**Background**

Makers of aluminium car wheels want to load and unload their machining centres without people in the cell. They buy through system integrators, who ask us for a floor-standing six-axis industrial robot arm. It is to come on its own floor plate with a pneumatic wheel gripper fitted, ready to anchor, plug in and teach.

**Goals**

- Carry 166 kg at the tool flange, gripper included, plus 45 kg of the user's equipment on the forearm.
- Reach 2,654 mm from the swivel axis to the wrist centre.
- Travel and top speed:
  - swivel ±180°, 125°/s
  - shoulder 80° forward to 60° back, 115°/s
  - elbow 81° down to 99° up from square, 121°/s
  - roll ±360°, 180°/s
  - bend ±135°, 173°/s
  - flange ±360°, 260°/s
- Hold 850 N m continuously about roll and about bend, and 500 N m about the flange axis.
- Return to a taught point within 0.1 mm.
- Grip and centre wheels of 10 to 15 kg with rims 470 to 550 mm across, and keep hold if power fails or a hose bursts.

**Constraints**

- 800 a year.
- At most 1,500 kg complete with plate and gripper.
- Floor plate and floor plugs within 1.2 m square.
- Tool flange to ISO 9409-1-125-6-M10.
- 200 V drives in a separate cabinet, joined by floor cables; shop air at 0.49 MPa through a 12 mm hose.
- Coolant mist and chips: IP54.
- We have machining, gear cutting, sheet metal, welding, painting and assembly shops. Suppliers offer castings, forgings, mouldings, extrusions, heat treatment, electronics, drives and pneumatics.

The designer's answer:

**What the load asks of each joint**

1. **The shoulder sets the scale.** At full reach the flange is 2.57 m ahead of the shoulder axis, so the payload alone asks 166 × 9.81 × 2.57 = 4,190 N m. With the arm's own weight I estimate 9,900 N m. The payload asks 166 × 9.81 × 1.40 = 2,280 N m of the elbow.

2. **Link lengths follow from the reach.** The shoulder stands 305 mm ahead of the swivel axis and 640 mm up. The lower arm is 1,190 mm, and the wrist centre lies 1,160 mm ahead of the elbow and 200 above it. With the lower arm 80° forward, the reach is 305 + 1,190 sin 80° + √(1,160² + 200²) = 2,654 mm.

**Carrying the arm's weight**

3. **A gas spring helps the shoulder motor.**
   - A motor of 26 N m alone would need about 450 to 1 for 9,900 N m, and would have to turn at 8,600 rpm for 115°/s.
   - A counterweight 0.5 m behind the axis would weigh about 1,500 kg, the whole mass allowance.
   - A nitrogen balancer inside the lower arm pushes with an estimated 33.3 kN at full reach on a 220 mm lever, which is 7,300 N m. The motor's worst pose then needs about 4,300 N m.

4. **The elbow has its own motor at the joint.** A parallel bar from the shoulder would meet a dead point at both ends of the 180° travel.

**Six drives from two motor sizes**

5. **Axes 1 to 3 share a 26 N m motor, axes 4 to 6 one of 10.5 N m.** All have brakes and absolute encoders. Torque is motor × ratio × efficiency (0.75 to 0.85); the peak is three times that.

| Axis | Ratio | Rated, N m | Motor rpm at top speed |
|---|---|---|---|
| Swivel | 160 | 3,420 | 3,340 |
| Shoulder | 205 | 4,530 | 3,930 |
| Elbow | 195 | 4,310 | 3,930 |
| Roll | 114 | 990 | 3,410 |
| Bend | 119 | 1,000 | 3,430 |
| Flange | 80 | 630 | 3,470 |

   Each joint turns on the two main bearings of its cycloidal reducer. Only the bend has one more, a ball bearing that supports the fork's left cheek.

6. **The wrist motors sit behind the elbow.** In the hand, their 24 kg would add 24 × 9.81 × 1.16 = 270 N m to the elbow and crowd the bend. Three concentric shafts run through the forearm instead. Mitre gears turn the corners, and a spur pair in the fork's left cheek takes the flange drive forward from the bend axis.

**A full turn with cables through the middle**

7. **The swivel motor stands 150 mm off its axis.** A 22-tooth pinion drives a 98-tooth gear on a hollow reducer, which leaves the centre free for a sleeve of 86 mm bore. The wires twist there in a slack, greased sleeve. The air hose runs to a rotary union and takes no twist.

8. **The swivel stop drags.** A 56 mm dog meets a 52 mm buffer at 273 mm radius. A fixed pin would end the travel at 169° each way. A slider that gives 14.5° each way moves the stop to 183°. It takes 10,260 / 0.273 = 38 kN at the drive's peak.

**Structures**

9. **Base, swivel frame and lower arm are ductile iron, sand cast with cores.** They are hollow shapes with reducer seats, grease rooms and the balancer's lugs in one piece. Weldments would put long seams beside those seats. The lower arm's inner wall swells from 13 to 30 mm toward the hub, where I estimate 130 MPa at peak against a yield of 320.

10. **Elbow housing, forearm and fork are A356, heat-treated to T6.** Weight out there loads both the elbow and the shoulder. At peak these castings bear up to an estimated 80 MPa. As cast they would yield at 90, and a crack would drop the load; T6 lifts the yield to about 165 MPa at some extra cost. The forearm tube is 150 mm across, and its wall grows from 11 to 18 mm toward the elbow. At the elbow's peak it bears 10,700 N m / 221 cm³ = 48 MPa.

11. **The wrist body is iron.** Its neck is 88 mm outside and 70 inside. Peak bend and roll together (3,000 N m over 40 cm³, with 2,970 N m of twist) give about 100 MPa, and an estimated 115 toward the roll joint. As-cast aluminium would yield, and even at T6, with 165 MPa, it would keep a margin of 1.4, against 2.8 for the iron.

**Holding a wheel by its rim**

12. **Two jaws slide on two rails and carry four waisted acetal rollers.** The rim lies in the 48 mm waists, so shape as well as force holds it. One 80 mm cylinder joins the jaws and pulls with (80² − 25²) × π/4 × 0.2 MPa = 907 N. A lever with two links keeps them centred; two separate cylinders would not.

13. **Failures leave the jaws shut.** The double-solenoid valve stays put without power, and a check valve on the closing port holds the air if a hose bursts.

**Making**

- Castings: draft mostly 1.5°, 3 mm stock on most milled seats. The aluminium ones are heat-treated to T6 before machining, so that the cuts also take off what the quench has warped. The forearm's front flange is cast with lugs to bolt it down by, which are then milled off.
- Spur gears: 42CrMo4 bar tempered to 36 HRC, turned, ground on the seats and hobbed last, so no quench moves the teeth. The price is softer flanks.
- Mitre gears: 16MnCr5, only the heads carburised; a picked shim sets each mesh.
- Wrist covers, roll housing and nose ring: machined 6061. Boxes and cable brackets: laser-cut and folded S235.
- Floor plate: 30 mm S235, plasma cut, 1,000 mm square.
- Gripper frame: welded S235, with the rail seats milled after welding.
- Bought: motors, reducers, balancer, bearings, seals, connectors, rails, cylinder and valves.

**Assembly and service**

1. Bolt the base to the plate with eight M20. Fit the stop slider, reducer 1 with sleeve and gear, then the frame with thirteen M16.
2. Fit reducer 2. Pin the empty balancer into the lower arm, hang the arm and fit the lower pin.
3. Shrink the wrist shafts into their wheels and sleeves, add bearings and seals when cold, and nest them in the elbow housing. Slide the forearm over them and bolt the group to the arm.
4. Clamp each gear on its motor with taper rings and push the motor in as a unit. It comes out the same way, by four screws. Its brake leaves with it, so props, still to be worked out, must first lock the arm both ways against its weight and the balancer. They must also hold it during assembly, from step 2 until the motors are in.
5. Build and shim the wrist on the bench, then engage its splines.
6. Fit boxes and harness. It runs from four floor plugs through the swivel, in a loop past the shoulder, up the lower arm's outer face and on to the elbow motors.
7. Grease, then charge the balancer with the brakes on. Bleed it with the arm upright before drawing a pin.
8. Fit the gripper and zero the axes at their pin holes.

**Check against the brief**

- 166 kg payload: to be tested. With its centre at the flange, the shoulder needs an estimated 4,300 of its 4,530 N m, a margin of 5%.
- 45 kg on the forearm as well: missed. One extreme pose needs about 4,670 N m, 3% over the rating. The balancer's charge must rise; how far has to be worked out over the whole travel, as it also loads the pins and pushes up an empty arm.
- Reach: met, 2,654 mm. Travels: swivel, shoulder, elbow and bend (±135°) met; the first three have hard stops about 3 to 5° further out. Roll and flange turn ±360° on the bare arm; with the gripper fitted this is missed, because its air hoses run outside the wrist and cannot wrap round it. Does the buyer need the full turns with a wheel in hand? They would take rotary air unions at both joints, more weight, and a roll joint set further back: shafts fill its middle, and at full bend the gripper's adapter all but touches its rim.
- Speeds: the ratios give them at about 3,930 motor rpm or less; with full payload, to be tested. Above 2,000 rpm the torque falls, to about half at the top, so long lifts of full payload run slower.
- Wrist moments: met, 990, 1,000 and 630 N m against 850, 850 and 500. Gripper and wheel, 70 kg taken at the wheel's centre, ask 615 N m of the bend.
- Repeatability: to be tested. Play in the swivel gears alone is 0.12 mm at full reach when a point is approached from both sides, so programs should approach from one.
- Rims: met, 445 to 565 mm against 470 to 550. Wheels of 15 kg weigh 147 N; the grip on them at full acceleration is to be tested.
- Hold after failure: to be tested for leakage.
- Mass: met, 1,260 kg estimated against 1,500.
- Floor space: met, about 1,060 × 1,000 mm against 1,200 square.
- Tool flange: met, six M10 on 125 mm round an 80 mm pilot. Supplies: met, 200 V motors, four floor cables and a 12 mm air inlet, regulated from 0.49 to 0.2 MPa.
- 800 a year: not shown; our shops' hours and the foundries' capacity have to be worked out.
- IP54: to be tested.

Weak spots, all still open:

- The aluminium castings bear up to an estimated 80 MPa at peak, about half their yield. Their fatigue under repeated peaks has still to be checked, like that of the iron arm and neck at 130 and 115 MPa, as a crack would drop the load. The model that follows has neither the props, nor the higher balancer charge, nor full turns with the gripper. The first two, the buyer's answer on the third and this fatigue check hold up its release. It also names A356 without a temper; T6 must be entered.
- The heavy sections of the frame's hub and the fork may hold shrinkage, so the first castings are X-rayed; if it shows, feeders or sections must change.
- A full-speed crash bends the hard stops, which are then renewed with the reducer. Whether they still stop the loaded arm must be calculated before release.
- The wrist axes have software limits only. Past its limit the bend would drive the gripper's adapter into the roll joint, so the risk assessment must settle whether it needs a hard stop.

design.py (build123d, millimetres) builds the pieces and their assembly, and ends with product, the parts list, where each made piece names the folder of its shop programs. Its other words: bodies: what moves as one, the first standing still; joins: how the copies of a body hold; joints: a tree, each at 0 in the pose drawn; stops: copies that meet at the end of a range; loops: pins that close a linkage; couples: gears, screws, belts and cables; followers: pushed along until they touch; order: each copy with the way it comes from, and how far; show: about six seconds of the product at work; stands: false if it is held, hung or bolted down; mounted: what a wall, door or bench holds; pushed: stays until it is moved on; yearly: how many are made in a year; spec: the ratings, loads, sizes and flows of such a product; drives: what moves each axis; tools: tool points with their payload; harnesses: wires and cables with their ends, holds and runs, cut to length. Part 1 of 5:

FILE: design.py
"""Six-axis industrial robot, 166 kg payload and 2654 mm reach, on a floor plate and with a pneumatic wheel gripper.

Each link has its own frame: x forward, y to the robot's left, z up, with the lower arm upright and the forearm level.
"""
import math
from bisect import bisect
from functools import cache
from itertools import accumulate
from types import SimpleNamespace as Sizes

from build123d import *


FWD, AFT, LEFT, RIGHT, UP, DOWN = Rot(0, 90, 0), Rot(0, -90, 0), Rot(-90, 0, 0), Rot(90, 0, 0), Rot(0, 0, 0), Rot(180, 0, 0)
CUT, FIT = Mode.SUBTRACT, True
# Metric screws: pitch, clearance hole, head, counterbore, key.
METRIC = {3: (0.5, 3.4, 5.5, 6.5, 2.5), 4: (0.7, 4.5, 7, 8, 3), 5: (0.8, 5.5, 8.5, 10, 4), 6: (1, 6.6, 10, 11, 5), 8: (1.25, 9, 13, 15, 6),
          10: (1.5, 11, 16, 18, 8), 12: (1.75, 13.5, 18, 20, 10), 16: (2, 17.5, 24, 26, 14), 20: (2.5, 22, 30, 33, 17)}
SHOULDER = {8: (10, 16), 10: (12, 18), 12: (16, 24), 16: (20, 30)}  # ISO 7379: shoulder and head by thread
PRESS_NUT = {3: (4.2, 5.5, 10), 4: (5.5, 7, 3.2), 5: (6.5, 8, 4), 6: (8.8, 11, 10)}  # nuts and standoffs that clinch into sheet: hole, flats and height by thread


def polar(radius, angle, x=0, y=0):
    return x + radius * math.cos(math.radians(angle)), y + radius * math.sin(math.radians(angle))


def circle_of(count, radius, start=0):
    return [polar(radius, start + 360 * k / count) for k in range(count)]


def corners(width, height, x=0, y=0):
    return [(x + i * width / 2, y + j * height / 2) for i, j in ((1, 1), (-1, 1), (-1, -1), (1, -1))]


def spin(angle):
    return Rot(0, 0, angle)


def up(height):
    return Pos(0, 0, height)


def spigot(d):
    """The size of a spigot that slides into a milled seat of diameter d."""
    return d - (0.15 if d > 200 else 0.1)


class Screws:
    """A pattern of screws. face: the tapped face, z toward the heads; grip: what lies under the heads; sink: the counterbore over them;
    through: the thickness of a piece that is tapped right through; deep: the depth of a tap drill that runs on. Thin sheet takes press nuts."""
    patterns = []

    def __init__(self, body, face, spots, size, length, grip, sink=0, through=0, deep=0, kind="Screw"):
        self.body, self.face, self.size, self.length, self.grip, self.sink, self.through = body, face, size, length, grip, sink, through
        self.pitch, self.hole, _, self.counterbore, _ = METRIC[size]
        self.pitch = 1 if kind.startswith("Grease") else self.pitch
        self.thread = through or math.ceil(length - grip + 2 * self.pitch)
        self.drilled = deep or math.ceil(self.thread + 2 * self.pitch)
        self.nut_hole = PRESS_NUT[size][0] if through == SHEET else 0
        self.mouths = [face * Pos(x, y) for x, y in spots]
        self.kind, self.piece = kind, f"{kind} M{size}x{length}"
        first = 1 + sum(len(p.mouths) for p in Screws.patterns if p.piece == self.piece)
        self.names = [f"{self.piece}-{first + k}" for k in range(len(spots))]
        Screws.patterns.append(self)


class Bore:
    """A stepped, machined bore in a casting, z outward. steps: (diameter, floor) from top down; FIT marks a finished seat with a lead-in."""
    lead = 0.8

    def __init__(self, at, top, *steps):
        self.at, self.top, self.steps = at, top, [(*step, False)[:3] for step in steps]


def pin_hole(at, d, depth, point=0.3):
    """A reamed hole; at: its mouth, z outward; point: the height of its drill's point, in diameters."""
    return Sizes(at=at, d=d, depth=depth, point=point)


# ---------------------------------------------------------------- axes and pose
SHOULDER_X, SHOULDER_Z, ARM_LENGTH, ELBOW_RISE, FOREARM_LENGTH, HAND_LENGTH = 305, 640, 1190, 200, 1160, 225
POSE = Sizes(swivel=-84, shoulder=51, elbow=-62, roll=0, bend=12, flange=0)
# The controller counts the elbow from the horizontal, -146.5 to 150 degrees over the shoulder's travel; its two links allow -81 to 99.
RANGE = Sizes(swivel=(-180, 180), shoulder=(-80, 60), elbow=(-81, 99), roll=(-360, 360), bend=(-135, 135), flange=(-360, 360))
DRAFT, STOCK = 1.5, 3
EDGE, BEVEL = 0.8, 1.5  # the chamfer on machined edges, and on cast and plasma-cut ones
GASKET, GASKET_SHEET = 1, 1.2  # squeezed and free
MOTOR_GASKET = 0.5  # hard fibre jointing, which bears the full preload of the screws
SLIP, TIGHT, K5, SEAT_FIT = 0.04, 0.04, 0.012, 0.01  # running play; interference of what grips, and of bearings on their shafts and in their seats
PUSH_FIT = 0.02  # play of a bearing ring or dowel that goes into its seat by hand
PLATE = Sizes(side=1000, thick=30, corner=70, middle=(-55, -45), anchors=840, anchor_hole=22)

BASE = up(PLATE.thick) * spin(90)
SWIVEL = BASE * spin(POSE.swivel)
ARM = SWIVEL * Pos(SHOULDER_X, 0, SHOULDER_Z) * Rot(0, -POSE.shoulder, 0)
FOREARM = ARM * up(ARM_LENGTH) * Rot(0, -POSE.elbow, 0) * up(ELBOW_RISE)
WRIST = FOREARM * Pos(FOREARM_LENGTH, 0, 0)
HAND = WRIST * Rot(0, -POSE.bend, 0)
TOOL = HAND * Pos(HAND_LENGTH, 0, 0)
AXIS_2, AXIS_3 = Pos(SHOULDER_X, 0, SHOULDER_Z), up(-ELBOW_RISE)

# ---------------------------------------------------------------- gears, splines, bearings and seals
SWIVEL_GEARS = Sizes(module=2.5, pinion=22, wheel=98, angle=242, z=304, width=20)
WRIST_GEARS = Sizes(module=2, pinion={4: 40, 5: 40, 6: 45}, wheel={4: 70, 5: 70, 6: 65}, width=14, x={4: 124, 5: 106, 6: 88}, tooth={4: 27, 5: 13, 6: 0})
TRANSFER = Sizes(module=2, rear=66, front=42, hub=78, y=85, end=97)
# The first small pair carries 15 N m rated and 45 at peak: 820 and 1420 MPa on flanks that last at 1500 and bear 2400 briefly.
BIG_MITRE, SMALL_MITRE = Sizes(module=3, teeth=20, face=9), Sizes(module=2.5, teeth=18, face=10)
SUN, SPLINE_4, SPLINE_5, SPLINE_6, SPLINE_BEND = (2.5, 15), (1.5, 38), (1.5, 24), (1, 14), (1, 18)
BACKLASH, MITRE_PLAY, SPLINE_PLAY = 0.1, 0.07, 0.03  # taken off each tooth
SWIVEL_CENTRES = SWIVEL_GEARS.module * (SWIVEL_GEARS.pinion + SWIVEL_GEARS.wheel) / 2
WRIST_CENTRES = WRIST_GEARS.module * (WRIST_GEARS.pinion[4] + WRIST_GEARS.wheel[4]) / 2
TRANSFER_CENTRES = TRANSFER.module * (TRANSFER.rear + TRANSFER.front) / 2
BEARING = {"6803": (17, 26, 5), "6903": (17, 30, 7), "6004": (20, 42, 12), "6805": (25, 37, 7), "6208": (40, 80, 18), "6909": (45, 68, 12),
           "6810": (50, 65, 7), "16011": (55, 90, 11), "6913": (65, 90, 13), "6815": (75, 95, 10), "NNF5008": (40, 68, 38)}
BEARING_KIND = {"NNF5008": "sealed double-row locating roller bearing with grease hole", "6803": "sealed ball bearing"}
CIRCLIP = {11: (10.5, 1, 16), 15: (14.3, 1, 21), 17: (16.2, 1, 20.5), 40: (37.5, 1.75, 48), 65: (62, 2.5, 74)}  # DIN 471: groove, width, outside
# Drive shafts in the forearm: stock, wall, ground ends and their shrink fit, rear and front end; their wheels' hub and its grip; their sleeves' outside, grip and spline.
# Each shaft begins 9 to 12 ahead of the bearing on its wheel, so that the shrink fit swells that seat by 0.003 at most.
SHAFT = {4: Sizes(d=62, wall=3, end=61.6, shrink=0.08, x0=188, x1=810, hub=72, grip=36, sleeve=70, press=30, spline=SPLINE_4, teeth=22),
         5: Sizes(d=41, wall=3, end=40.6, shrink=0.07, x0=143, x1=890, hub=48, grip=28, sleeve=47, press=26, spline=SPLINE_5, teeth=24),
         6: Sizes(d=18, wall=0, end=17.6, shrink=0.04, x0=122, x1=864, hub=24, grip=24, sleeve=24, press=24, spline=SPLINE_6, teeth=20)}
SLEEVE_GAP, SHAFT_END, SPLINE_NECK = 4, 45, 11.4
MITRE_SPLINE = Sizes(bend_pinion=(*SPLINE_5, 242, 262), bend_gear=(*SPLINE_BEND, 103, 119), flange_pinion=(*SPLINE_6, 272, 290), cross=(*SPLINE_6, TRANSFER.y + 1, TRANSFER.end))

# ---------------------------------------------------------------- cycloidal reducers, z = 0 on the output face
# Radii of carrier, output cap, body, spigot, flange and input sleeve; depths of the case's front, the flange's two faces and the rear.
REDUCER = {1: Sizes(carrier=172, cap=190, body=186, spigot=184, rim=220, sleeve=66, front=10, flange=(35, 70), length=105, ratio=36, kg=80),
           2: Sizes(carrier=150, cap=150, body=172, spigot=165, rim=205, sleeve=32, front=8, flange=(33, 55), length=125, ratio=205, kg=72),
           3: Sizes(carrier=122, cap=122, body=142, spigot=135, rim=169, sleeve=32, front=8, flange=(22, 40), length=115, ratio=195, kg=44),
           4: Sizes(carrier=80, cap=80, body=88, spigot=88, rim=119, sleeve=33, front=16, flange=(68, 80), length=92, ratio=65, kg=13),
           5: Sizes(carrier=65, cap=65, body=78, spigot=78, rim=105, sleeve=17, front=17, flange=(50, 62), length=72, ratio=68, kg=9),
           6: Sizes(carrier=55, cap=55, body=64, spigot=64, rim=87, sleeve=13, front=12, flange=(22, 34), length=59, ratio=87, kg=5)}
OUTPUT = {1: 300, 2: 100, 3: 110, 4: -230, 5: -45, 6: 199}
REDUCER_AT = {1: BASE * up(OUTPUT[1]), 2: SWIVEL * AXIS_2 * LEFT * up(OUTPUT[2]), 3: FOREARM * AXIS_3 * LEFT * up(OUTPUT[3]),
              4: WRIST * FWD * up(OUTPUT[4]), 5: HAND * LEFT * up(OUTPUT[5]), 6: HAND * FWD * up(OUTPUT[6])}
FLANGE_FRONT = {n: OUTPUT[n] - r.flange[0] for n, r in REDUCER.items()}
FLANGE_REAR = {n: OUTPUT[n] - r.flange[1] for n, r in REDUCER.items()}
OUTPUT_SEAL = Sizes(section=8, width=10)  # reducers 1 to 3 come with a lip seal between case and carrier
O_RING = Sizes(cord=2, off=4, groove=2.8, depth=1.6, sleeve=73, output={1: 187, 2: 101, 3: 71, 4: 51, 5: 58, 6: 20})

# ---------------------------------------------------------------- servo motors, z = 0 on the flange, the shaft along +z
MAIN = Sizes(side=176, flange=18, stator=150, length=190, cap=110, total=220, pilot=114.3, bolts=100, screw=12, shaft=35, reach=79, rotor=84, kg=24)
SMALL = Sizes(side=110, flange=11, stator=122, length=158, cap=62, total=196, pilot=95, bolts=65, screw=8, shaft=22, reach=45, rotor=52, kg=8)
# Taper locks along the motor shaft: holding plate, collar, two rings, the hub's two faces. The screws bend the plates to 390 MPa of 650.
MAIN_LOCK = Sizes(shaft=35, bore=40, d=92, plate=(6, 20), collar=32, ring=7, hub=(22, 36), bolts=40, count=6, screw=5, length=30)
SMALL_LOCK = Sizes(shaft=22, bore=26, d=56, plate=(6, 15), collar=23, ring=6.3, hub=(17, 39), bolts=20, count=6, screw=4, length=30)
MOTOR = {n: MAIN if n < 4 else SMALL for n in range(1, 7)}
LOCK = {n: MAIN_LOCK if n < 4 else SMALL_LOCK for n in range(1, 7)}
SEAT = {1: 430, 2: -125, 3: -105, 4: 60, 5: 42, 6: 42}
PEDESTAL = polar(SWIVEL_CENTRES, SWIVEL_GEARS.angle)
WHEEL_PHASE = 180 - 6.5 * 360 / WRIST_GEARS.wheel[5]
PINION_ANGLE = {n: WHEEL_PHASE + k * 360 / WRIST_GEARS.wheel[n] for n, k in WRIST_GEARS.tooth.items()}
SEAT_ON = {1: Pos(*PEDESTAL, SEAT[1]) * DOWN * spin(180), 2: AXIS_2 * LEFT * up(SEAT[2]) * spin(90), 3: AXIS_3 * LEFT * up(SEAT[3]) * spin(180),
           **{n: FWD * Pos(*polar(WRIST_CENTRES, a), SEAT[n]) for n, a in PINION_ANGLE.items()}}
SEAT_AT = {n: (SWIVEL if n < 3 else FOREARM) * on for n, on in SEAT_ON.items()}
MOTOR_AT = {n: at * up(-MOTOR_GASKET) for n, at in SEAT_AT.items()}
GEAR_PHASE = {1: -SWIVEL_GEARS.angle + 180 / SWIVEL_GEARS.pinion, 2: -90, 3: -180, **{n: a + 180 + 180 / WRIST_GEARS.pinion[n] for n, a in PINION_ANGLE.items()}}
GEAR_AT = {n: at * spin(GEAR_PHASE[n]) for n, at in MOTOR_AT.items()}
CENTRE_GEAR_AT = SWIVEL * up(SWIVEL_GEARS.z) * spin(SWIVEL_GEARS.angle)
# Behind the teeth of the swivel pinion and the input gears, a neck lets the hob run out clear of circlip and seal track.
PINION_BEARING, PINION_TEETH, SUN_TEETH, INPUT_SEAL, SEAL_TRACK, BEND_PILOT = 63, (105, 129), (116, 143), (78, 88), 48, 22
PINION_FLOAT = 2  # the motor locates the swivel pinion; its support bearing slides in the frame, with this room under it
WHEELS_AT = FOREARM * FWD * spin(WHEEL_PHASE)

# ---------------------------------------------------------------- castings
FOOT = Sizes(half=350, corner=240, top=35, seat=32, pad=90, rear=390, front=440, side=350, height=170, column=226, wall=16)
FOOT_HOLES = corners(600, 430) + corners(430, 600)
DRUM_2, DRUM_3, HUB_RADIUS, HEAD_RADIUS, PILOT_DEPTH = 210, 171, 165, 152, 4
DECK = Sizes(screws=152, grip=46, boss=40)  # the frame's screws in the carrier of reducer 1, and the bosses for those in its web
NICHE = Sizes(x=172, z=418, width=145, height=150, y=-290, wall=14)
# Lower arm: height, rear, front, inner and outer face.
ARM_ROWS = [(-20, -262, 262, 104, 282), (150, -252, 258, 104, 282), (250, -238, 242, 106, 282), (400, -210, 204, 122, 281), (555, -192, 158, 134, 278),
            (725, -181, 114, 136, 273), (905, -173, 90, 130, 264), (1030, -164, 102, 120, 252), (1190, -144, 136, 118, 234)]
ARM_MOUTH = [(290, 112), (-290, 2)]
ARM_PARTING, ARM_FULLNESS, HUB_FACE, HEAD_FACE = 205, 6, 150, 244
# Its inner, side and outer wall at each row. They swell toward the hub, which a bulkhead round the mouth and three ribs tie to them.
# The swivel's peak and the balancer put 130 MPa on this iron, which yields at 320
ARM_WALLS = [(30, 22, 14), (30, 20, 13), (25, 17, 13), (16, 13, 13), *[(13, 13, 13)] * 4]
BULKHEAD = Sizes(top=((300, 160), (-300, 55)), slot=(-215, 236, HUB_FACE + 2, 256), corner=45)  # the balancer swings in its slot
ARM_RIBS = Sizes(thick=22, reach={35: 290, 100: 390, 140: 300})  # by their angle about axis 2
# A creased facet breaks its front inner corner above the hub: its lean from the inner face, and its rows as (distance from the arm's middle, height).
ARM_FACET = Sizes(lean=20, rows=[(162, 240), (122, 325, 60), (112, 410, 300), (97, 710)], wall=18)
ARM_PADS = [(10, 445, 90, 24, 284), (-120, 722, 80, 24, 277), (-3, 187, 70, 74, 286), (-125, 104, 40, 24, 286)]  # cast on the outer face for ties and labels: x, z, length, height, face
# Gas balancer: its plane, its pivots on the frame and in the arm, and the faces of the lugs.
BALANCER = Sizes(y=205, low=(349, 408), high=(-96, 814), d=95, tube=(70, 600), rod=50, rod_length=560, inner=186, outer=233, face=272)
# The balancer comes empty, so that its rod slides by hand to meet the lower pin, and it is bled again, with the arm upright, before either pin is drawn.
# Its valve lies sunk in the rod under a plug, in the open between the frame's lug and the arm's mouth
GAS_PORT = Sizes(from_eye=85, way=5, thread=9.7, pitch=0.907, depth=20, valve=11, plug=7, head=14, vents=31)  # G1/8
# The hard stops hold the drives' peaks, 38 kN on axis 1 and 60 kN on axes 2 and 3, without yielding. A crash bends them, and they are renewed with the reducer.
STOP = Sizes(length=36, gap=40, d=40, shank=35, depth=50, sleeve=52, ear=58, radius={2: 234, 3: 215}, posts={2: (-38, 133), 3: (-16, 134)}, buffer={2: 58, 3: -112})
# On the aluminium elbow each post leans in a bored saddle of a buttress, which takes the blow in line, with 50 MPa, into a wide ear.
ELBOW_STOP = Sizes(face=68, back=-8, top=106, ear=[(140, -35, 8), (250, -32, 30), (250, 44, 40), (196, 92, 30), (112, 112, 8)],
                   buttress=[(178, 2, 5), (246, 2, 5), (246, 42, 36), (195, 87, 20), (158, 92, 5)],
                   pocket=[(177, 20, 8), (221, 30, 8), (188, 62, 20), (163, 70, 6)], roof=38)
SLIDER = Sizes(radius=318, z=172, height=25, travel=14.5, pins=5, slot=20.3, sunk=14, dog=273, top=71)  # travel and pins in degrees each way
DOG = Sizes(d=56, length=91, spigot=40, depth=16)
GEAR_CASE = Sizes(floor=84, front=175, flange=130, chamber=152, side=122, top=156)
# Webs lead the forearm's moment into the elbow's drum: behind the gear case, under its flange, and down past the front stop. Each is its corners (x, z) and its two faces.
ELBOW_WEBS = [([(70, 45, 5), (54, 45, 5), (22, -22, 70), (-45, -37, 5), (-45, -60, 5), (70, -70, 5)], -36, ELBOW_STOP.face),
              ([(120, -112, 5), (168, -112, 5), (168, -138, 20), (180, -185, 5), (140, -185, 5)], ELBOW_STOP.back, ELBOW_STOP.face),
              ([(150, -138, 5), (215, -138, 10), (215, -345, 10), (95, -345, 5), (70, -325, 5)], ELBOW_STOP.back, 36)]
# Cored pockets keep the ears and the neck thin enough to freeze sound. The neck's rear one: x, z, width, roof
NECK_POCKETS = Sizes(rear=(38, -34, 18, 36), front=(124, 150, -86, 50))
# The tube's wall grows toward the elbow, so that it bears 50 MPa all along at that drive's peak.
TUBE = Sizes(d=150, wall=11, root_wall=18, flange=22, front=25, rim=120, faced=198, bulkhead=(24, 42), pad=390, pad_top=82)
FIXTURE_LUG = Sizes(reach=135, half=100, holes=corners(250, 112) + corners(250, 146) + corners(250, 180) + corners(214, 180))  # cast on the forearm's front flange to bolt it down by, then milled off
# The neck bears 115 MPa when bend and roll both give their peak, and 31 MPa under the rated load; its iron yields at 320.
NECK = Sizes(d=88, core=70, barrel=62, wall=18, left=49, bearing=113, support=33)
FORK = Sizes(right=-47.5, left=51.5, wedge=65, ring=108, floor=72, rim=103, rear=(71, 85), front=(47, 62), cover=6)
PAD = Sizes(radius=16, height=26)
SHIM = Sizes(bore=30, d=41.9, thick=0.5)  # DIN 988, picked at assembly for the end play of the three wrist wheels
MITRE_SHIM = {bore: Sizes(bore=bore + 0.1, d=outside, thick=0.3) for bore, outside in ((17, 21), (22, 30), (40, 50))}  # picked to set each mitre gear in its mesh
CARTRIDGE = Sizes(nose=35, d=55, flange=80, screws=34, groove=62)  # an O-ring in the groove seals the rear one in the fork's cheek
MITRE_SHOULDER = (20.5, CARTRIDGE.nose - MITRE_SHIM[17].thick)
SUMP = Sizes(top=179, bottom=160)  # the base's floor under reducer 1
SLEEVE = Sizes(d=95, bore=86, ends=(-142, 60), flange=180, bush=72)
BUSH_BEAD = Sizes(d=87, groove=(-16, -12), land=1, play=0.2)  # on each bush's nose; it snaps into a groove in the sleeve

BASE_BORES = [Bore(up(FLANGE_REAR[1]), STOCK, (2 * FOOT.column + 4, 0), (2 * REDUCER[1].spigot, -42, FIT))]
BASE_BORES += [Bore(Pos(x, y, FOOT.seat), 4, (46, 0)) for x, y in FOOT_HOLES]
BASE_SOLES = [Bore(Pos(x, y) * DOWN, STOCK, (FOOT.pad + 2, 0)) for x, y in FOOT_HOLES]
SUMP_BORE = Bore(up(SUMP.top - 2), STOCK, (130, 0), (115, -12, FIT), (100, SUMP.bottom - SUMP.top))
SLIDER_PAD = (Pos(-301, 0, SLIDER.z), 124, 300)
SLIDER_SEATS = [Bore(Pos(*polar(SLIDER.radius, 180 + a), SLIDER.z), 0, (SHOULDER[16][0], -SLIDER.sunk)) for a in (-SLIDER.pins, SLIDER.pins)]
STOP_SOCKET = (STOP.shank, -STOP.depth, FIT)
STOP_POST_ON = {n: [axis * Pos(x, OUTPUT[n] - STOP.gap, z) * LEFT for x, z in (polar(STOP.radius[n], a) for a in STOP.posts[n])] for n, axis in ((2, AXIS_2), (3, AXIS_3))}
BUFFER_ON = [Pos(x, OUTPUT[n], z) * RIGHT for n, (x, z) in ((n, polar(STOP.radius[n], STOP.buffer[n], 0, h)) for n, h in ((2, 0), (3, ARM_LENGTH)))]
PIVOT_ON = [Pos(x, 0, z) * LEFT for x, z in (BALANCER.low, BALANCER.high)]
PIVOT_BORES = [Bore(on, BALANCER.face + 8, (116, BALANCER.face), (50, BALANCER.inner, FIT), (40, BALANCER.inner - 34, FIT)) for on in PIVOT_ON]
INPUT_BORE = {n: Bore(SEAT_ON[n] * DOWN, STOCK, ({2: 262, 3: 245}[n], 0), (MAIN.pilot, -8, FIT), (104, MOTOR_GASKET - INPUT_SEAL[0]), (68, MOTOR_GASKET - INPUT_SEAL[1], FIT), (60, -99)) for n in (2, 3)}
DOG_ON = Pos(SLIDER.dog, 0, 298) * DOWN
MAST_PAD, POST_PAD = (Pos(-235, 62, 341), 120, 90), (Pos(-75, 285, 337), 130, 70)
SWIVEL_BORES = Sizes(
    below=[Bore(up(OUTPUT[1]) * DOWN, 14, (416, PILOT_DEPTH), (2 * REDUCER[1].cap, 0, FIT), (130, -33), (115, -45, FIT), (100, -60)), Bore(DOG_ON, 5, (DOG.d + 4, 0), (DOG.spigot, -DOG.depth, FIT))],
    above=[Bore(SEAT_ON[1] * DOWN, STOCK, (250, 0), (MAIN.pilot, -8, FIT), (100, -60), (90 + PUSH_FIT, MOTOR_GASKET - PINION_BEARING - 13 - PINION_FLOAT, FIT), (82, -92), (68, -132))],
    left=[Bore(AXIS_2 * LEFT * up(FLANGE_REAR[2]), 18, (2 * DRUM_2, 0), (2 * REDUCER[2].spigot, -72, FIT)), *[Bore(on, STOCK, (90, 0), STOP_SOCKET) for on in STOP_POST_ON[2]], PIVOT_BORES[0]],
    right=[INPUT_BORE[2]])
ARM_CLAMP_ON = [Pos(x, 298, z) * LEFT for x, z in ((-65, 270), (28, 790))]
ARM_BORES = Sizes(
    inner=[*[Bore(Pos(0, OUTPUT[n], z) * RIGHT, PILOT_DEPTH + STOCK, (2 * r + 4, PILOT_DEPTH), (2 * REDUCER[n].cap, 0, FIT)) for n, z, r in ((2, 0, HUB_RADIUS), (3, ARM_LENGTH, HEAD_RADIUS))],
           *[Bore(on, STOCK, (64, 0), STOP_SOCKET) for on in BUFFER_ON]],
    outer=[PIVOT_BORES[1], *[Bore(on, STOCK, (90, 0)) for on in ARM_CLAMP_ON]])
ELBOW_BOX_ON = Pos(172, -108, -262) * RIGHT * spin(90)
ELBOW_PADS = [(Pos(SEAT[5], 0, 100) * AFT, 134, 270), (Pos(SEAT[4], -114, -33) * AFT, 132, 130)]
ELBOW_BORES = Sizes(
    left=[Bore(AXIS_3 * LEFT * up(FLANGE_REAR[3]), STOCK + 12, (2 * DRUM_3 + 2, 0), (2 * REDUCER[3].spigot, -77, FIT)), *[Bore(on, ELBOW_STOP.top - FLANGE_REAR[3], (STOP.d + SLIP / 2, -4, FIT), STOP_SOCKET) for on in STOP_POST_ON[3]]],
    right=[INPUT_BORE[3]],
    front=[Bore(FWD, GEAR_CASE.front + 7, (2 * GEAR_CASE.flange + 4, GEAR_CASE.front), (GEAR_CASE.chamber, GEAR_CASE.floor, FIT), (42 + PUSH_FIT, GEAR_CASE.floor - 12 - SHIM.thick, FIT), (36, GEAR_CASE.floor - 14))],
    rear=[Bore(SEAT_ON[n] * DOWN, 0, (SMALL.pilot, -21, FIT)) for n in (4, 5, 6)])
FOREARM_END = FOREARM_LENGTH + FLANGE_REAR[4]
FOREARM_SPIGOT = GEAR_CASE.front - 9
FOREARM_BORES = Sizes(rear=[Bore(Pos(FOREARM_SPIGOT, 0, 0) * AFT, 6, (GEAR_CASE.chamber + 10, 0), (95 - SEAT_FIT, -10, FIT), (88, -19, FIT), (80, -24))],
                      front=[Bore(Pos(FOREARM_END, 0, 0) * FWD, 7, (244, 0), (2 * REDUCER[4].spigot, -13, FIT), (100, -TUBE.bulkhead[0]), (90, -TUBE.bulkhead[0] - 10, FIT), (80, -TUBE.bulkhead[1] - 2))])
FOREARM_SEATS = (GEAR_CASE.front + TUBE.flange, FOREARM_END - TUBE.front - 6)
FOREARM_RIMS = Sizes(rear=[(Pos(x, 0, 0) * side, 2 * GEAR_CASE.flange) for x, side in ((GEAR_CASE.front, AFT), (FOREARM_SEATS[0], FWD))],
                     front=[(Pos(x, 0, 0) * side, 2 * TUBE.rim) for x, side in ((FOREARM_END, FWD), (FOREARM_END - TUBE.front, AFT))])
VALVE_PAD = (Pos(TUBE.pad, 0, TUBE.pad_top), 110, 120)
WRIST_BORES = Sizes(rear=[Bore(Pos(OUTPUT[4], 0, 0) * AFT, 10, (190, 3), (2 * REDUCER[4].cap, 0, FIT), (80 - SEAT_FIT, -18.1, FIT), (68 - SEAT_FIT, OUTPUT[4] + NECK.bearing - 5, FIT))],
                    right=[Bore(Pos(0, OUTPUT[5], 0) * RIGHT, STOCK, (2 * NECK.barrel + 4, 0), (68, -6, FIT))],
                    left=[Bore(LEFT, NECK.left + STOCK, (2 * NECK.barrel + 4, NECK.left), (90 - SEAT_FIT, NECK.support, FIT), (80, NECK.support - 8))])
CROSS_ON = [LEFT, Pos(TRANSFER_CENTRES, 0, 0) * LEFT]
FORK_BORES = Sizes(right=[Bore(RIGHT, STOCK - FLANGE_FRONT[5], (2 * FORK.ring + 4, -FLANGE_FRONT[5]), (2 * REDUCER[5].body, 61, FIT), (150, 51, FIT), (140, 46))],
                   left=[Bore(on, FORK.rim + STOCK, (2 * rim + 50, FORK.rim), (2 * pocket, FORK.floor), (CARTRIDGE.d, floor, FIT))
                         for on, (pocket, rim), floor in zip(CROSS_ON, (FORK.rear, FORK.front), (48, -26))],
                   front=[Bore(FWD, FLANGE_REAR[6] + 10, (220, FLANGE_REAR[6]), (2 * REDUCER[6].spigot, OUTPUT[6] - REDUCER[6].length - 1, FIT), (52, TRANSFER_CENTRES))])

# Mitre gears stand on their apex, z toward the shank
BEND_PINION_AT, BEND_GEAR_AT = WRIST * AFT * spin(-90), WRIST * RIGHT * spin(180 + 180 / BIG_MITRE.teeth)
TURN_PINION_AT = WRIST * AFT * spin(90)
MITRE_AT = [WRIST * LEFT * spin(180 + 180 / SMALL_MITRE.teeth), HAND * CROSS_ON[1], HAND * Pos(TRANSFER_CENTRES, 0, 0) * FWD * spin(90 + 180 / SMALL_MITRE.teeth)]
TRANSFER_PHASE = 180 / TRANSFER.rear - (180 + 180 / SMALL_MITRE.teeth + POSE.bend)
SLEEVE_AT = {n: FOREARM * FWD * up(s.x1) * spin({4: 0, 5: 90, 6: 90}[n]) for n, s in SHAFT.items()}
PIVOT_AT = [SWIVEL * PIVOT_ON[0], ARM * PIVOT_ON[1]]
LOW_EYE, HIGH_EYE = ((at * up(BALANCER.y)).position for at in PIVOT_AT)
BALANCER_AT, BALANCER_ROD_AT = (Location(Plane(a, Plane(PIVOT_AT[0]).z_dir, b - a)) for a, b in ((HIGH_EYE, LOW_EYE), (LOW_EYE, HIGH_EYE)))
GAS_PORT_ON = up(GAS_PORT.from_eye) * FWD * up(BALANCER.rod / 2 - 2)
GAS_PORT_AT = BALANCER_ROD_AT * GAS_PORT_ON

# ---------------------------------------------------------------- boxes, brackets and cable fittings
SHEET, BRACKET_SHEET, BOX_LIP = 2.5, 6, 24
SHEET_EDGE = 0.4  # the edges of the mast, the shelf and the valve plate are broken by this much, and drawn square
CONNECTOR_BOX = Sizes(at=BASE * Pos(-FOOT.rear, 0, 3) * Rot(0, DRAFT, 0) * up(85) * AFT * spin(-90), length=550, width=160, depth=130, fix=corners(230, 70, 0, -12), rows=3, body="base")
SIDE_BOX = Sizes(at=BASE * Pos(0, -FOOT.side, 3) * Rot(-DRAFT, 0, 0) * up(95) * RIGHT, length=255, width=180, depth=75, fix=corners(170, 70, 0, 10), rows=2, body="base")
ELBOW_BOX = Sizes(at=FOREARM * ELBOW_BOX_ON, length=210, width=160, depth=130, fix=corners(110, 50, 0, 22), rows=4, body="forearm")
BOXES = [CONNECTOR_BOX, SIDE_BOX, ELBOW_BOX]
SOCKET = Sizes(width=43, length=93, height=28, window=(36, 62), screws=corners(32, 83), hood=50)  # heavy-duty connector, size 10B
HOOD_GLAND = Pos(0, -20, SOCKET.height + 32) * Rot(45, 0, 0) * up(36)
SOCKET_AT = [CONNECTOR_BOX.at * Pos(x, 0, CONNECTOR_BOX.depth) for x in (-165, -88, -11, 66)]
AIR_INLET_AT = CONNECTOR_BOX.at * Pos(-222, 30, CONNECTOR_BOX.depth)
BLANK = Sizes(at=CONNECTOR_BOX.at * Pos(195, 0, CONNECTOR_BOX.depth), width=90, height=124, window=(60, 84))
ENTRY = Sizes(at=CONNECTOR_BOX.at * Pos(0, -15, SHEET), length=96, width=58, thick=17, window=(60, 36))  # it seals the box off from the base and holds the harness
EARTH_BAR = Sizes(y=53, length=136, width=12, height=12, screws=120, pitch=10)
BOARD = Sizes(length=100, width=76, thick=1.6, holes=corners(90, 66), cells=[(-20, 22), (-20, 0)], pegs=[(2.75, 6), (49.25, -6)], lift=10)
BOARD_AT = SIDE_BOX.at * Pos(10, 0, SHEET + BOARD.lift)
GLAND = Sizes(thread=12, flats=15, bore=4.5)
GLAND_AT = [CONNECTOR_BOX.at * Pos(CONNECTOR_BOX.length / 2, -20, 60) * FWD, SIDE_BOX.at * Pos(-SIDE_BOX.length / 2, -45, 38) * AFT,
            ELBOW_BOX.at * Pos(-ELBOW_BOX.length / 2, 20, 70) * AFT, ELBOW_BOX.at * Pos(ELBOW_BOX.length / 2, -35, 70) * FWD]
TERMINALS_AT = ELBOW_BOX.at * Pos(0, -20, SHEET)
NICHE_COVER_AT = SWIVEL * Pos(NICHE.x, NICHE.y, NICHE.z) * RIGHT
TRUNK_CLAMP, ARM_CLAMP, LEAD_CLAMP, TUBE_CLAMP, HOSE_CLAMP = (
    Sizes(bore=b, height=h, screws=s, width=w) for b, h, s, w in ((28, 44, 46, 30), (23, 44, 46, 30), (11, 24, 28, 20), (22, 34, 36, 30), (12, 24, 28, 20)))
MAST_Y, POST_Y, SHELF_Z = 22, 316, 56
# The middle of each bracket's sheet, as (-y, z).
MAST_PATH = [(-100, 344), (-MAST_Y - 3, 344), (-MAST_Y - 3, 880)]
POST_PATH = [(-256, 340), (-POST_Y + 3, 340), (-POST_Y + 3, 510)]
SHELF_PATH = [(-GEAR_CASE.side - 3, 144), (-GEAR_CASE.side - 3, SHELF_Z - 3), (-245, SHELF_Z - 3)]
TRUNK_CLAMP_AT = [("swivel", SWIVEL * Pos(-255, MAST_Y, 690) * RIGHT)]
CENTRE_CLAMP_AT = SWIVEL * Pos(0, MAST_Y, 730) * RIGHT
AIR_UNION = Sizes(at=CENTRE_CLAMP_AT * Pos(-62, 0), screws=38, foot=10, axis=22, d=24, ends=(-48, 34))
UNION_AXIS = up(AIR_UNION.axis) * LEFT
ARM_CLAMP_AT = [("swivel", SWIVEL * Pos(-85, POST_Y, 470) * LEFT * spin(90)), *[("lower arm", ARM * on) for on in ARM_CLAMP_ON],
                ("forearm", FOREARM * Pos(-20, 205, SHELF_Z) * spin(-40)), ("forearm", FOREARM * Pos(-165, 170, SHELF_Z) * spin(-90)), ("swivel", CENTRE_CLAMP_AT)]
LEAD_PAD = (Pos(-10, -288, 337), 40, 60)
LEAD_CLAMP_AT = [("swivel", SWIVEL * LEAD_PAD[0] * spin(90))]
VALVE_PLATE_AT = FOREARM * VALVE_PAD[0]
VALVE_AT, REGULATOR_AT = VALVE_PLATE_AT * Pos(130, 0, BRACKET_SHEET), VALVE_PLATE_AT * Pos(-75, 0, BRACKET_SHEET)
COLLAR = Sizes(x=735, width=40, back=92, half=106, ear=24, gap=1.5, screws=92)
SUPPORT = Sizes(d=22, wall=3, radius=60, top=365, bottom=-175, length=440, clamps=(135, -85), lean=6)
COLLAR_AT = [FOREARM * Pos(COLLAR.x, 0, 0) * Rot(a, 0, 0) for a in (90, -90)]
SUPPORT_PLATE_AT = COLLAR_AT[0] * up(COLLAR.back)
SUPPORT_AT = SUPPORT_PLATE_AT * Pos(28, 0, BRACKET_SHEET + TUBE_CLAMP.height / 2) * spin(SUPPORT.lean)
TUBE_CLAMP_AT = [("forearm", SUPPORT_AT * Pos(0, y, -TUBE_CLAMP.height / 2)) for y in SUPPORT.clamps]

# ---------------------------------------------------------------- gripper; z = 0 on top of the jaws
ISO_FLANGE = Sizes(d=160, circle=125, pilot=80, thick=22)  # ISO 9409-1-125-6-M10
ADAPTER_RIM = Sizes(d=190, thick=20, bevel=5)  # its rear edge clears the wrist body at both ends of the bend
# Each jaw's two carriages are staggered, so that they take the gripping moment as a pair of side forces.
GRIP = Sizes(adapter=42, drop=12, plate=15, jaw=14, beam_top=-42.5, seat=-44, beam_half=340, rails=(142, 357), rail=680, rail_pitch=60, carriages=(195, 275), travel=80, opening=20,
             middle=249, lift=64, bracket=215, gussets=68, gusset=10, bolts=42)
RAIL_SEATS = [(x - 10, x + 14) for x in GRIP.rails]  # milled after welding; each rail lies against the rear edge
BEAM_HOLES = corners(130, 180, GRIP.middle)  # for the milling fixture
GRIPPER = TOOL * up(-GRIP.drop)
# Only the rollers touch the wheel: on every rim, the jaw's edge stays 9 clear of the bead seat, which lies 17.5 inside the flange.
JAW = [(92, 162, 6), (392, 175, 60), (500, 222, 60), (596, 300, 120), (748, 300, 120), (838, 218, 25), (887, 265, 25), (762, 376, 60), (572, 372, 150), (392, 311, 150), (92, 300, 6)]
JAW_HOLES = [*[(x, y, 40) for x, y in zip(GRIP.rails, GRIP.carriages)], *[(x, 336, 38) for x in (612, 674, 736)]]
ROLLER = Sizes(d=78, waist=48, height=50, bore=16.25, spots=[(497, 255), (842, 258)])
LEVER = Sizes(half=70, thick=14, pin=(58, 192), link=6, bush=12.2, drop=0.5, seat=-45)  # ground on both faces, so that it keeps its end play
LEVER_SEAT = Bore(Pos(GRIP.middle, 0), GRIP.beam_top, (36, LEVER.seat))
LEVER_ANGLE = math.degrees(math.asin((GRIP.travel - GRIP.opening) / 2 / LEVER.half))
LINK_RUN = Vector(*LEVER.pin) - Vector(*polar(LEVER.half, LEVER_ANGLE))
GRIP_CENTRE = GRIPPER * Pos(GRIP.middle, 0, 0)
LEVER_AT = GRIP_CENTRE * up(-LEVER.drop) * spin(LEVER_ANGLE)
LINK_AT = [GRIP_CENTRE * spin(a) * Pos(*polar(LEVER.half, LEVER_ANGLE), 0.1) * spin(math.degrees(math.atan2(LINK_RUN.Y, LINK_RUN.X))) for a in (0, 180)]
JAW_AT = [GRIPPER * up(-GRIP.jaw / 2) * flip for flip in (UP, DOWN)]
JAW_SIDES = (("left jaw", 1), ("right jaw", -1))
RAIL_AT = [GRIPPER * Pos(x, 0, GRIP.seat) for x in GRIP.rails]
CARRIAGE_AT = [at * Pos(0, side * y) for _, side in JAW_SIDES for at, y in zip(RAIL_AT, GRIP.carriages)]
ROLLER_AT = [GRIPPER * Pos(x, side * y) for _, side in JAW_SIDES for x, y in ROLLER.spots]
# ISO 15552, bore 80, stroke 200: the body is 128 + 200 long, and the rod's shoulder stands 46 + its extension of 80 out when drawn in.
CYLINDER = Sizes(y=235, side=95, half=164, bore=80, rod=25, ties=72, ports=(-146, 144), piston=(34, 74), port=16.7)
CYLINDER_AT = GRIP_CENTRE * Pos(0, CYLINDER.y, GRIP.lift) * RIGHT
PORT_AT = [CYLINDER_AT * up(z) * LEFT * up(CYLINDER.side / 2) for z in CYLINDER.ports]
CHECK_VALVE = Sizes(flats=22, height=30, thread=8)
ROD_BRACKET = Sizes(width=86, depth=58, over=22, wall=25, pocket=48, floor=40, hole=21)
ROD_BRACKET_AT = GRIP_CENTRE * Pos(0, -GRIP.bracket)
BACK_PLATE_AT = TOOL * FWD * up(GRIP.adapter)
HOSE_CLAMP_AT = [("forearm", COLLAR_AT[1] * Pos(0, -45, COLLAR.back) * spin(90)), ("left jaw", CYLINDER_AT * Pos(-30, CYLINDER.side / 2 + 4, -12) * LEFT * spin(90))]

# ---------------------------------------------------------------- screws
LINK = {1: "swivel", 2: "swivel", 3: "forearm", 4: "forearm", 5: "forearm", 6: "forearm"}
HARD_WASHER, FOREARM_WASHER, WRIST_WASHER = Sizes(bore=21, d=40, thick=4.5), Sizes(bore=13, d=28, thick=3), Sizes(bore=8.4, d=19, thick=3)
BASE_BOLTS = Screws("base", BASE, FOOT_HOLES, 20, 65, FOOT.seat + HARD_WASHER.thick, through=PLATE.thick)
JACK_SCREWS = Screws("base", BASE * up(FOOT.top), circle_of(4, 378, 45), 20, 100, 100 - FOOT.top, through=FOOT.top - 3, kind="Jack screw")
CASE_SCREWS = {1: Screws("base", BASE * up(FLANGE_REAR[1]), circle_of(16, 204), 12, 55, 35),
               2: Screws("swivel", SWIVEL * AXIS_2 * LEFT * up(FLANGE_REAR[2]), [polar(190, a) for a in range(102, 418, 15)], 12, 40, 22, deep=118),
               3: Screws("forearm", FOREARM * AXIS_3 * LEFT * up(FLANGE_REAR[3]), circle_of(16, 155), 12, 50, 18),
               4: Screws("forearm", WRIST * Pos(FLANGE_FRONT[4], 0, 0) * AFT, circle_of(16, 110, 11.25), 8, 55, 37 + WRIST_WASHER.thick, through=18),  # 18 kN each, 82 MPa under the washers: they pass 4750 N m by friction
               5: Screws("hand", HAND * Pos(0, FLANGE_FRONT[5], 0) * RIGHT, circle_of(16, 95, 11.25), 8, 40, 24),  # drawn to 18 kN
               6: Screws("hand", HAND * FWD * up(FLANGE_REAR[6]), [polar(80, s + a) for s in (90, 270) for a in (-59, -42, -25, 25, 42, 59)], 6, 40, 24)}
CARRIER_SCREWS = {1: Screws("swivel", SWIVEL * up(OUTPUT[1]), [polar(DECK.screws, a) for a in (45, 60, 75, 90, 105, 120, 150, 165, 180, 288, 300)], 16, 70, DECK.grip, sink=14),
                  2: Screws("lower arm", ARM * LEFT * up(OUTPUT[2]), [polar(125, s + 13 * k) for s in (3, 123, 243) for k in range(-2, 3)], 16, 60, 34, sink=150),
                  3: Screws("lower arm", ARM * up(ARM_LENGTH) * LEFT * up(OUTPUT[3]), [polar(98, s + a) for s in (30, 150, 270) for a in (-33, -11, 11, 33)], 16, 60, 34, sink=8),
                  4: Screws("wrist", REDUCER_AT[4], [polar(68, s + 19 * k) for s in (90, 270) for k in (-1.5, -0.5, 0.5, 1.5)], 12, 35, 18, sink=26),
                  5: Screws("wrist", WRIST * Pos(0, OUTPUT[5], 0) * RIGHT, [polar(50, a) for a in range(-126, 127, 36)], 10, 80, 60, sink=12),
                  6: Screws("tool", REDUCER_AT[6], circle_of(8, 30, 22.5), 10, 25, 10, sink=10)}
# Inside the frame's web two more screws hold the deck down on carrier 1, where the shoulder's moment lifts it.
WEB_SCREWS = Screws("swivel", CARRIER_SCREWS[1].face, [polar(DECK.screws, a) for a in (-12, 0)], 16, 70, DECK.grip, sink=STOCK)
MOTOR_SCREWS = {n: Screws(LINK[n], SEAT_AT[n] * DOWN, circle_of(4, m.bolts, 45), m.screw, {1: 35, 2: 35, 3: 55}.get(n, 25), m.flange + MOTOR_GASKET) for n, m in MOTOR.items()}
LOCK_SCREWS = {n: Screws(f"rotor {n}", GEAR_AT[n] * up(k.plate[1]), circle_of(k.count, k.bolts, 180 / k.count), k.screw, k.length, k.hub[1] - k.plate[1], through=k.plate[1] - k.plate[0])
               for n, k in LOCK.items()}
CENTRE_GEAR_SCREWS = Screws("centre gear", CENTRE_GEAR_AT, circle_of(6, 58, 30), 8, 25, 12)
SLEEVE_SCREWS = Screws("swivel", REDUCER_AT[1] * up(-REDUCER[1].length) * DOWN, circle_of(4, 82, 45), 6, 16, 6)
PIN_SCREWS = [Screws(body, at * up(BALANCER.face), circle_of(4, 37, 45), 8, 20, 8) for body, at in zip(("swivel", "lower arm"), PIVOT_AT)]
STOP_POST_AT = [("swivel", SWIVEL * on) for on in STOP_POST_ON[2]] + [("forearm", FOREARM * on) for on in STOP_POST_ON[3]]
POST_SCREWS = [Screws(body, at * up(-STOP.depth), [(0, 0)], 12, 70, 52, through={"swivel": 18, "forearm": 28}[body]) for body, at in STOP_POST_AT]
BUFFER_SCREWS = [Screws("lower arm", ARM * on * up(-STOP.depth), [(0, 0)], 12, 70, 52, through=18) for on in BUFFER_ON]
SLIDER_AT = BASE * up(SLIDER.z) * spin(180)
DOG_SCREW = Screws("swivel", SWIVEL * DOG_ON * up(-DOG.depth), [(0, 0)], 20, 110, 80, sink=27)
SLIDER_SCREWS = Screws("base", SLIDER_AT * up(-SLIDER.sunk), [polar(SLIDER.radius, a) for a in (-SLIDER.pins, SLIDER.pins)], 16, 62, 40, through=25, kind="Shoulder screw")
FOREARM_SCREWS = Screws("forearm", FOREARM * FWD * up(GEAR_CASE.front), circle_of(12, 114, 15), 12, 50, TUBE.flange + FOREARM_WASHER.thick)  # drawn to 38 kN, 80 MPa under the washers
CARTRIDGE_SCREWS = [Screws("hand", HAND * on * up(FORK.floor), circle_of(4, CARTRIDGE.screws, 45), 5, 16, 6) for on in CROSS_ON]
COVER_SPOTS = [polar(78, a) for a in range(54, 307, 36)] + [polar(54.5, a, TRANSFER_CENTRES) for a in (-85, -40, 40, 85)]
COVER_SCREWS = Screws("hand", HAND * LEFT * up(FORK.rim), COVER_SPOTS, 5, 16, FORK.cover + GASKET)
GEAR_COVER_AT = COVER_SCREWS.face * up(GASKET)


def plugs(body, *places, spots=((0, 0),), kind="Grease plug", **hole):
    return [Screws(body, at, spots, 10, 6, 0, kind=kind, **hole) for at in places]


PLUGS = Sizes(
    base=plugs("base", BASE * up(SUMP.top + 7) * LEFT * up(FOOT.column + 2.5), deep=52),
    frame=plugs("swivel", SEAT_AT[2] * DOWN, spots=[(-112, 0), (0, -112)], through=42) + plugs("swivel", SWIVEL * up(358) * Rot(-DRAFT, 0, 0), spots=[(-70, 70), (30, 100)], through=29),
    arm=plugs("lower arm", ARM * up(ARM_LENGTH) * LEFT * up(HEAD_FACE), spots=[polar(60, 210)], deep=70),
    elbow=plugs("forearm", FOREARM * AXIS_3 * RIGHT * up(43), spots=[(0, -116), (-116, 0)], through=22)
    + plugs("forearm", FOREARM * RIGHT * Pos(112, -29, 170), through=19) + plugs("forearm", FOREARM * RIGHT * Pos(112, 92, GEAR_CASE.side), through=16),
    forearm=plugs("forearm", *[FOREARM * Pos(FOREARM_END - 14, 0) * side * up(TUBE.rim) for side in (UP, DOWN)], deep=60),
    body=plugs("wrist", WRIST * Pos(0, 6, -NECK.barrel) * DOWN, through=NECK.wall + 1),
    bend_cover=plugs("hand", *[HAND * Pos(0, FLANGE_REAR[5] - 24) * side * up(86.7) for side in (UP, DOWN)], through=10),
    fork=plugs("hand", *[HAND * Pos(130, 0) * Rot(a, 0, 0) * up(REDUCER[6].rim) for a in (70, 110)], deep=64),
    gear_cover=plugs("hand", GEAR_COVER_AT * up(FORK.cover), spots=[(TRANSFER_CENTRES + 20, 0), (-40, 0)], through=FORK.cover))
NIPPLES = [plugs(s.body, s.face * up(12), kind="Grease nipple", deep=82)[0] for s in PIN_SCREWS]
GREASE_WAY = Sizes(at=up(BALANCER.y) * LEFT * up(20), d=4, depth=20)  # from a nipple's bore out to the balancer's bearing
HEAD_WAY = Sizes(at=ARM.inverse() * PLUGS.arm[0].mouths[0] * up(OUTPUT[3] - HEAD_FACE) * DOWN, d=10, depth=70)  # from reducer 3 to the plug in the arm's head
BOX_SCREWS = [Screws(b.body, b.at, b.fix, 6, 12, SHEET, through=0 if b is ELBOW_BOX else FOOT.wall + 1) for b in BOXES]
LOCK_WASHER = Sizes(bore=6.4, d=11, thick=0.7)  # DIN 6798 A
EARTH_HOLE = Screws(None, CONNECTOR_BOX.at * Pos(-50, 58, CONNECTOR_BOX.depth - SHEET) * DOWN, [(0, 0)], 6, 0, 0, through=SHEET, kind="Empty")
BAR_SCREWS = Screws("base", CONNECTOR_BOX.at, [(side * EARTH_BAR.screws / 2, EARTH_BAR.y) for side in (-1, 1)], 6, 25, SHEET + LOCK_WASHER.thick + EARTH_BAR.height, through=FOOT.wall + 1)
EARTH_BAR_AT = CONNECTOR_BOX.at * Pos(0, EARTH_BAR.y, SHEET + LOCK_WASHER.thick)
EARTH_SCREW = Screws("base", EARTH_HOLE.face * up(PRESS_NUT[6][2]), [(0, 0)], 6, 12, LOCK_WASHER.thick)

ENTRY_SCREWS = Screws("base", ENTRY.at, corners(ENTRY.length - 16, ENTRY.width - 16), 5, 25, ENTRY.thick, through=SHEET)
LID_SCREWS = [Screws(b.body, b.at * up(b.depth - SHEET), [(s * (b.length / 2 - 16), (b.width - 40) * (k / (b.rows - 1) - 0.5)) for s in (-1, 1) for k in range(b.rows)],
                     5, 10, SHEET, through=SHEET, kind="Button screw") for b in BOXES]
SKIRT_SCREWS = Screws("forearm", ELBOW_BOX.at * Pos(0, -ELBOW_BOX.width / 2, 85) * RIGHT, [(-50, 0), (50, 0)], 5, 10, 0, through=SHEET, kind="Button screw")  # they close two holes for the user's hose clips
SOCKET_SCREWS = [Screws("base", at, SOCKET.screws, 4, 12, 5, through=SHEET) for at in SOCKET_AT]
BLANK_SCREWS = Screws("base", BLANK.at, corners(BLANK.width - 16, BLANK.height - 16), 5, 10, SHEET, through=SHEET, kind="Button screw")
STANDOFF_HOLES = Screws(None, BOARD_AT * up(-BOARD.lift), BOARD.holes, 3, 0, 0, through=SHEET, kind="Empty")
BOARD_SCREWS = Screws("base", BOARD_AT, BOARD.holes, 3, 6, BOARD.thick)
TERMINAL_SCREWS = Screws("forearm", TERMINALS_AT, [(0, -26), (0, 26)], 4, 16, 7.5, through=SHEET)
NICHE_SCREWS = Screws("swivel", NICHE_COVER_AT, [(0, -60), (0, 60)], 5, 10, SHEET, kind="Button screw")
MAST_SCREWS = Screws("swivel", SWIVEL * MAST_PAD[0], [(-25, 10), (25, 10)], 10, 25, BRACKET_SHEET, deep=50)
UNION_SCREWS = Screws("swivel", AIR_UNION.at, [(side * AIR_UNION.screws / 2, 0) for side in (-1, 1)], 5, 16, AIR_UNION.foot, through=BRACKET_SHEET)
POST_BRACKET_SCREWS = Screws("swivel", SWIVEL * POST_PAD[0], [(-30, -8), (20, -8)], 10, 25, BRACKET_SHEET, deep=50)
SHELF_SCREWS = Screws("forearm", FOREARM * Pos(100, GEAR_CASE.side, 128) * LEFT, [(-22, 0), (28, 0)], 8, 16, BRACKET_SHEET)
CLAMPS = [(c, body, at) for c, places in ((TRUNK_CLAMP, TRUNK_CLAMP_AT), (ARM_CLAMP, ARM_CLAMP_AT), (LEAD_CLAMP, LEAD_CLAMP_AT), (TUBE_CLAMP, TUBE_CLAMP_AT), (HOSE_CLAMP, HOSE_CLAMP_AT))
          for body, at in places]
CLAMP_NAMES = ("mast", "post", "arm low", "arm high", "shelf in", "shelf out", "centre", "deck", "tube high", "tube low", "collar", "cylinder")
ON_SHEET = ("centre", "mast", "post", "shelf in", "shelf out", "tube high", "tube low")
CLAMP_SCREWS = {name: Screws(body, at, [(-c.screws / 2, 0), (c.screws / 2, 0)], 6, c.height + (6 if name in ON_SHEET else 11), c.height, through=BRACKET_SHEET * (name in ON_SHEET), deep=40 * (name == "deck"))
                for name, (c, body, at) in zip(CLAMP_NAMES, CLAMPS)}
VALVE_PLATE_SCREWS = Screws("forearm", VALVE_PLATE_AT, corners(50, 70), 8, 16, BRACKET_SHEET)
VALVE_SCREWS = Screws("forearm", VALVE_AT, corners(124, 60), 5, 16, 10, through=BRACKET_SHEET)
REGULATOR_SCREWS = Screws("forearm", REGULATOR_AT, [(0, -45), (0, 45)], 5, 16, 10, through=BRACKET_SHEET)
COLLAR_SCREWS = [Screws("forearm", at * up(-COLLAR.gap), [(0, COLLAR.screws)], 8, 40, COLLAR.ear + COLLAR.gap, through=COLLAR.ear - COLLAR.gap) for at in COLLAR_AT]
SUPPORT_SCREWS = Screws("forearm", SUPPORT_PLATE_AT, [(0, y) for y in (-59, -31, 45)], 6, 20, BRACKET_SHEET)
TOOL_SCREWS = Screws("tool", TOOL * FWD, circle_of(6, ISO_FLANGE.circle / 2, 30), 10, 35, 20, sink=GRIP.adapter - 20, through=22)
BACK_PLATE_SCREWS = Screws("tool", BACK_PLATE_AT, circle_of(6, GRIP.bolts, 30), 12, 40, GRIP.plate)
RAIL_SCREWS = [Screws("tool", at, [(0, k * GRIP.rail_pitch) for k in range(-5, 6)], 5, 20, 9, sink=9, through=GRIP.plate) for at in RAIL_AT]
CARRIAGE_SCREWS = [Screws(JAW_SIDES[k // 2][0], at * up(30), corners(53, 40), 6, 25, GRIP.jaw, through=12) for k, at in enumerate(CARRIAGE_AT)]
CYLINDER_SCREWS = Screws("left jaw", GRIP_CENTRE * Pos(0, CYLINDER.y + 10) * DOWN, corners(66, 26, 0, -7), 8, 30, GRIP.jaw)
BRACKET_SCREWS = Screws("right jaw", GRIP_CENTRE * Pos(0, -CYLINDER.y - 10) * DOWN, corners(66, 26, 0, 7), 8, 30, GRIP.jaw)
ROLLER_PINS = [Screws(body, GRIPPER, [(x, side * y) for x, y in ROLLER.spots], 12, 58, 40, through=GRIP.jaw, kind="Shoulder screw") for body, side in JAW_SIDES]
LEVER_PIN = Screws("tool", GRIP_CENTRE * up(LEVER.seat), [(0, 0)], 10, 61, 45, through=GRIP.plate, kind="Shoulder screw")
LEVER_END_PINS = Screws("lever", LEVER_AT, [(LEVER.half, 0), (-LEVER.half, 0)], 8, 21, 8, through=LEVER.thick, kind="Shoulder screw")
JAW_PINS = [Screws(body, GRIP_CENTRE, [(side * LEVER.pin[0], side * LEVER.pin[1])], 8, 21, 8, through=GRIP.jaw, kind="Shoulder screw") for body, side in JAW_SIDES]
# Tapped holes that stay empty: for fork-lift brackets and the user's fittings on the frame, and for the user's clamps on the lower arm.
LIFTING_HOLES = [Screws(None, SWIVEL * up(321) * side * up(350), [(-122, 0), (122, 0)], 16, 24, 0, kind="Empty") for side in (LEFT, RIGHT)]
EAR_HOLES = Screws(None, SWIVEL * up(340), [(-122, -302), (122, -302)], 10, 12, 0, kind="Empty")
EYE_HOLES = Screws(None, SWIVEL * up(346), [(-250, -80), (238, 108)], 10, 20, 0, through=54, kind="Empty")
USER_HOLES = [Screws(None, ARM * Pos(x, y, z) * side, corners(pitch, pitch), 8, 12, 0, through=28, kind="Empty")
              for x, z, pitch, faces in ((5, 335, 30, (110, 285)), (-10, 880, 40, (126, 269))) for y, side in zip(faces, (RIGHT, LEFT))]
TIE_HOLES = Screws(None, ARM * Pos(-20, 131, 670) * RIGHT, [(0, 0), (0, 150)], 6, 12, 0, through=21, kind="Empty")
PEDESTAL_HOLES = [Screws(None, SWIVEL * Pos(*PEDESTAL, 378) * spin(a) * RIGHT * up(84), [(0, -10), (0, 10)], 6, 8, 0, kind="Empty") for a in (12, 28)]
BASE_TAPS = [CASE_SCREWS[1], SLIDER_SCREWS, *BOX_SCREWS[:2], BAR_SCREWS, JACK_SCREWS, *PLUGS.base]
SWIVEL_TAPS = [CASE_SCREWS[2], MOTOR_SCREWS[1], MOTOR_SCREWS[2], PIN_SCREWS[0], *POST_SCREWS[:2], DOG_SCREW, *PLUGS.frame, *PEDESTAL_HOLES,
               NICHE_SCREWS, MAST_SCREWS, POST_BRACKET_SCREWS, CLAMP_SCREWS["deck"], *LIFTING_HOLES, EAR_HOLES, EYE_HOLES]
ARM_TAPS = [PIN_SCREWS[1], TIE_HOLES, *PLUGS.arm, *BUFFER_SCREWS, CLAMP_SCREWS["arm low"], CLAMP_SCREWS["arm high"]]
ELBOW_TAPS = [CASE_SCREWS[3], *[MOTOR_SCREWS[n] for n in (3, 4, 5, 6)], FOREARM_SCREWS, *POST_SCREWS[2:], *PLUGS.elbow, BOX_SCREWS[2], SHELF_SCREWS]
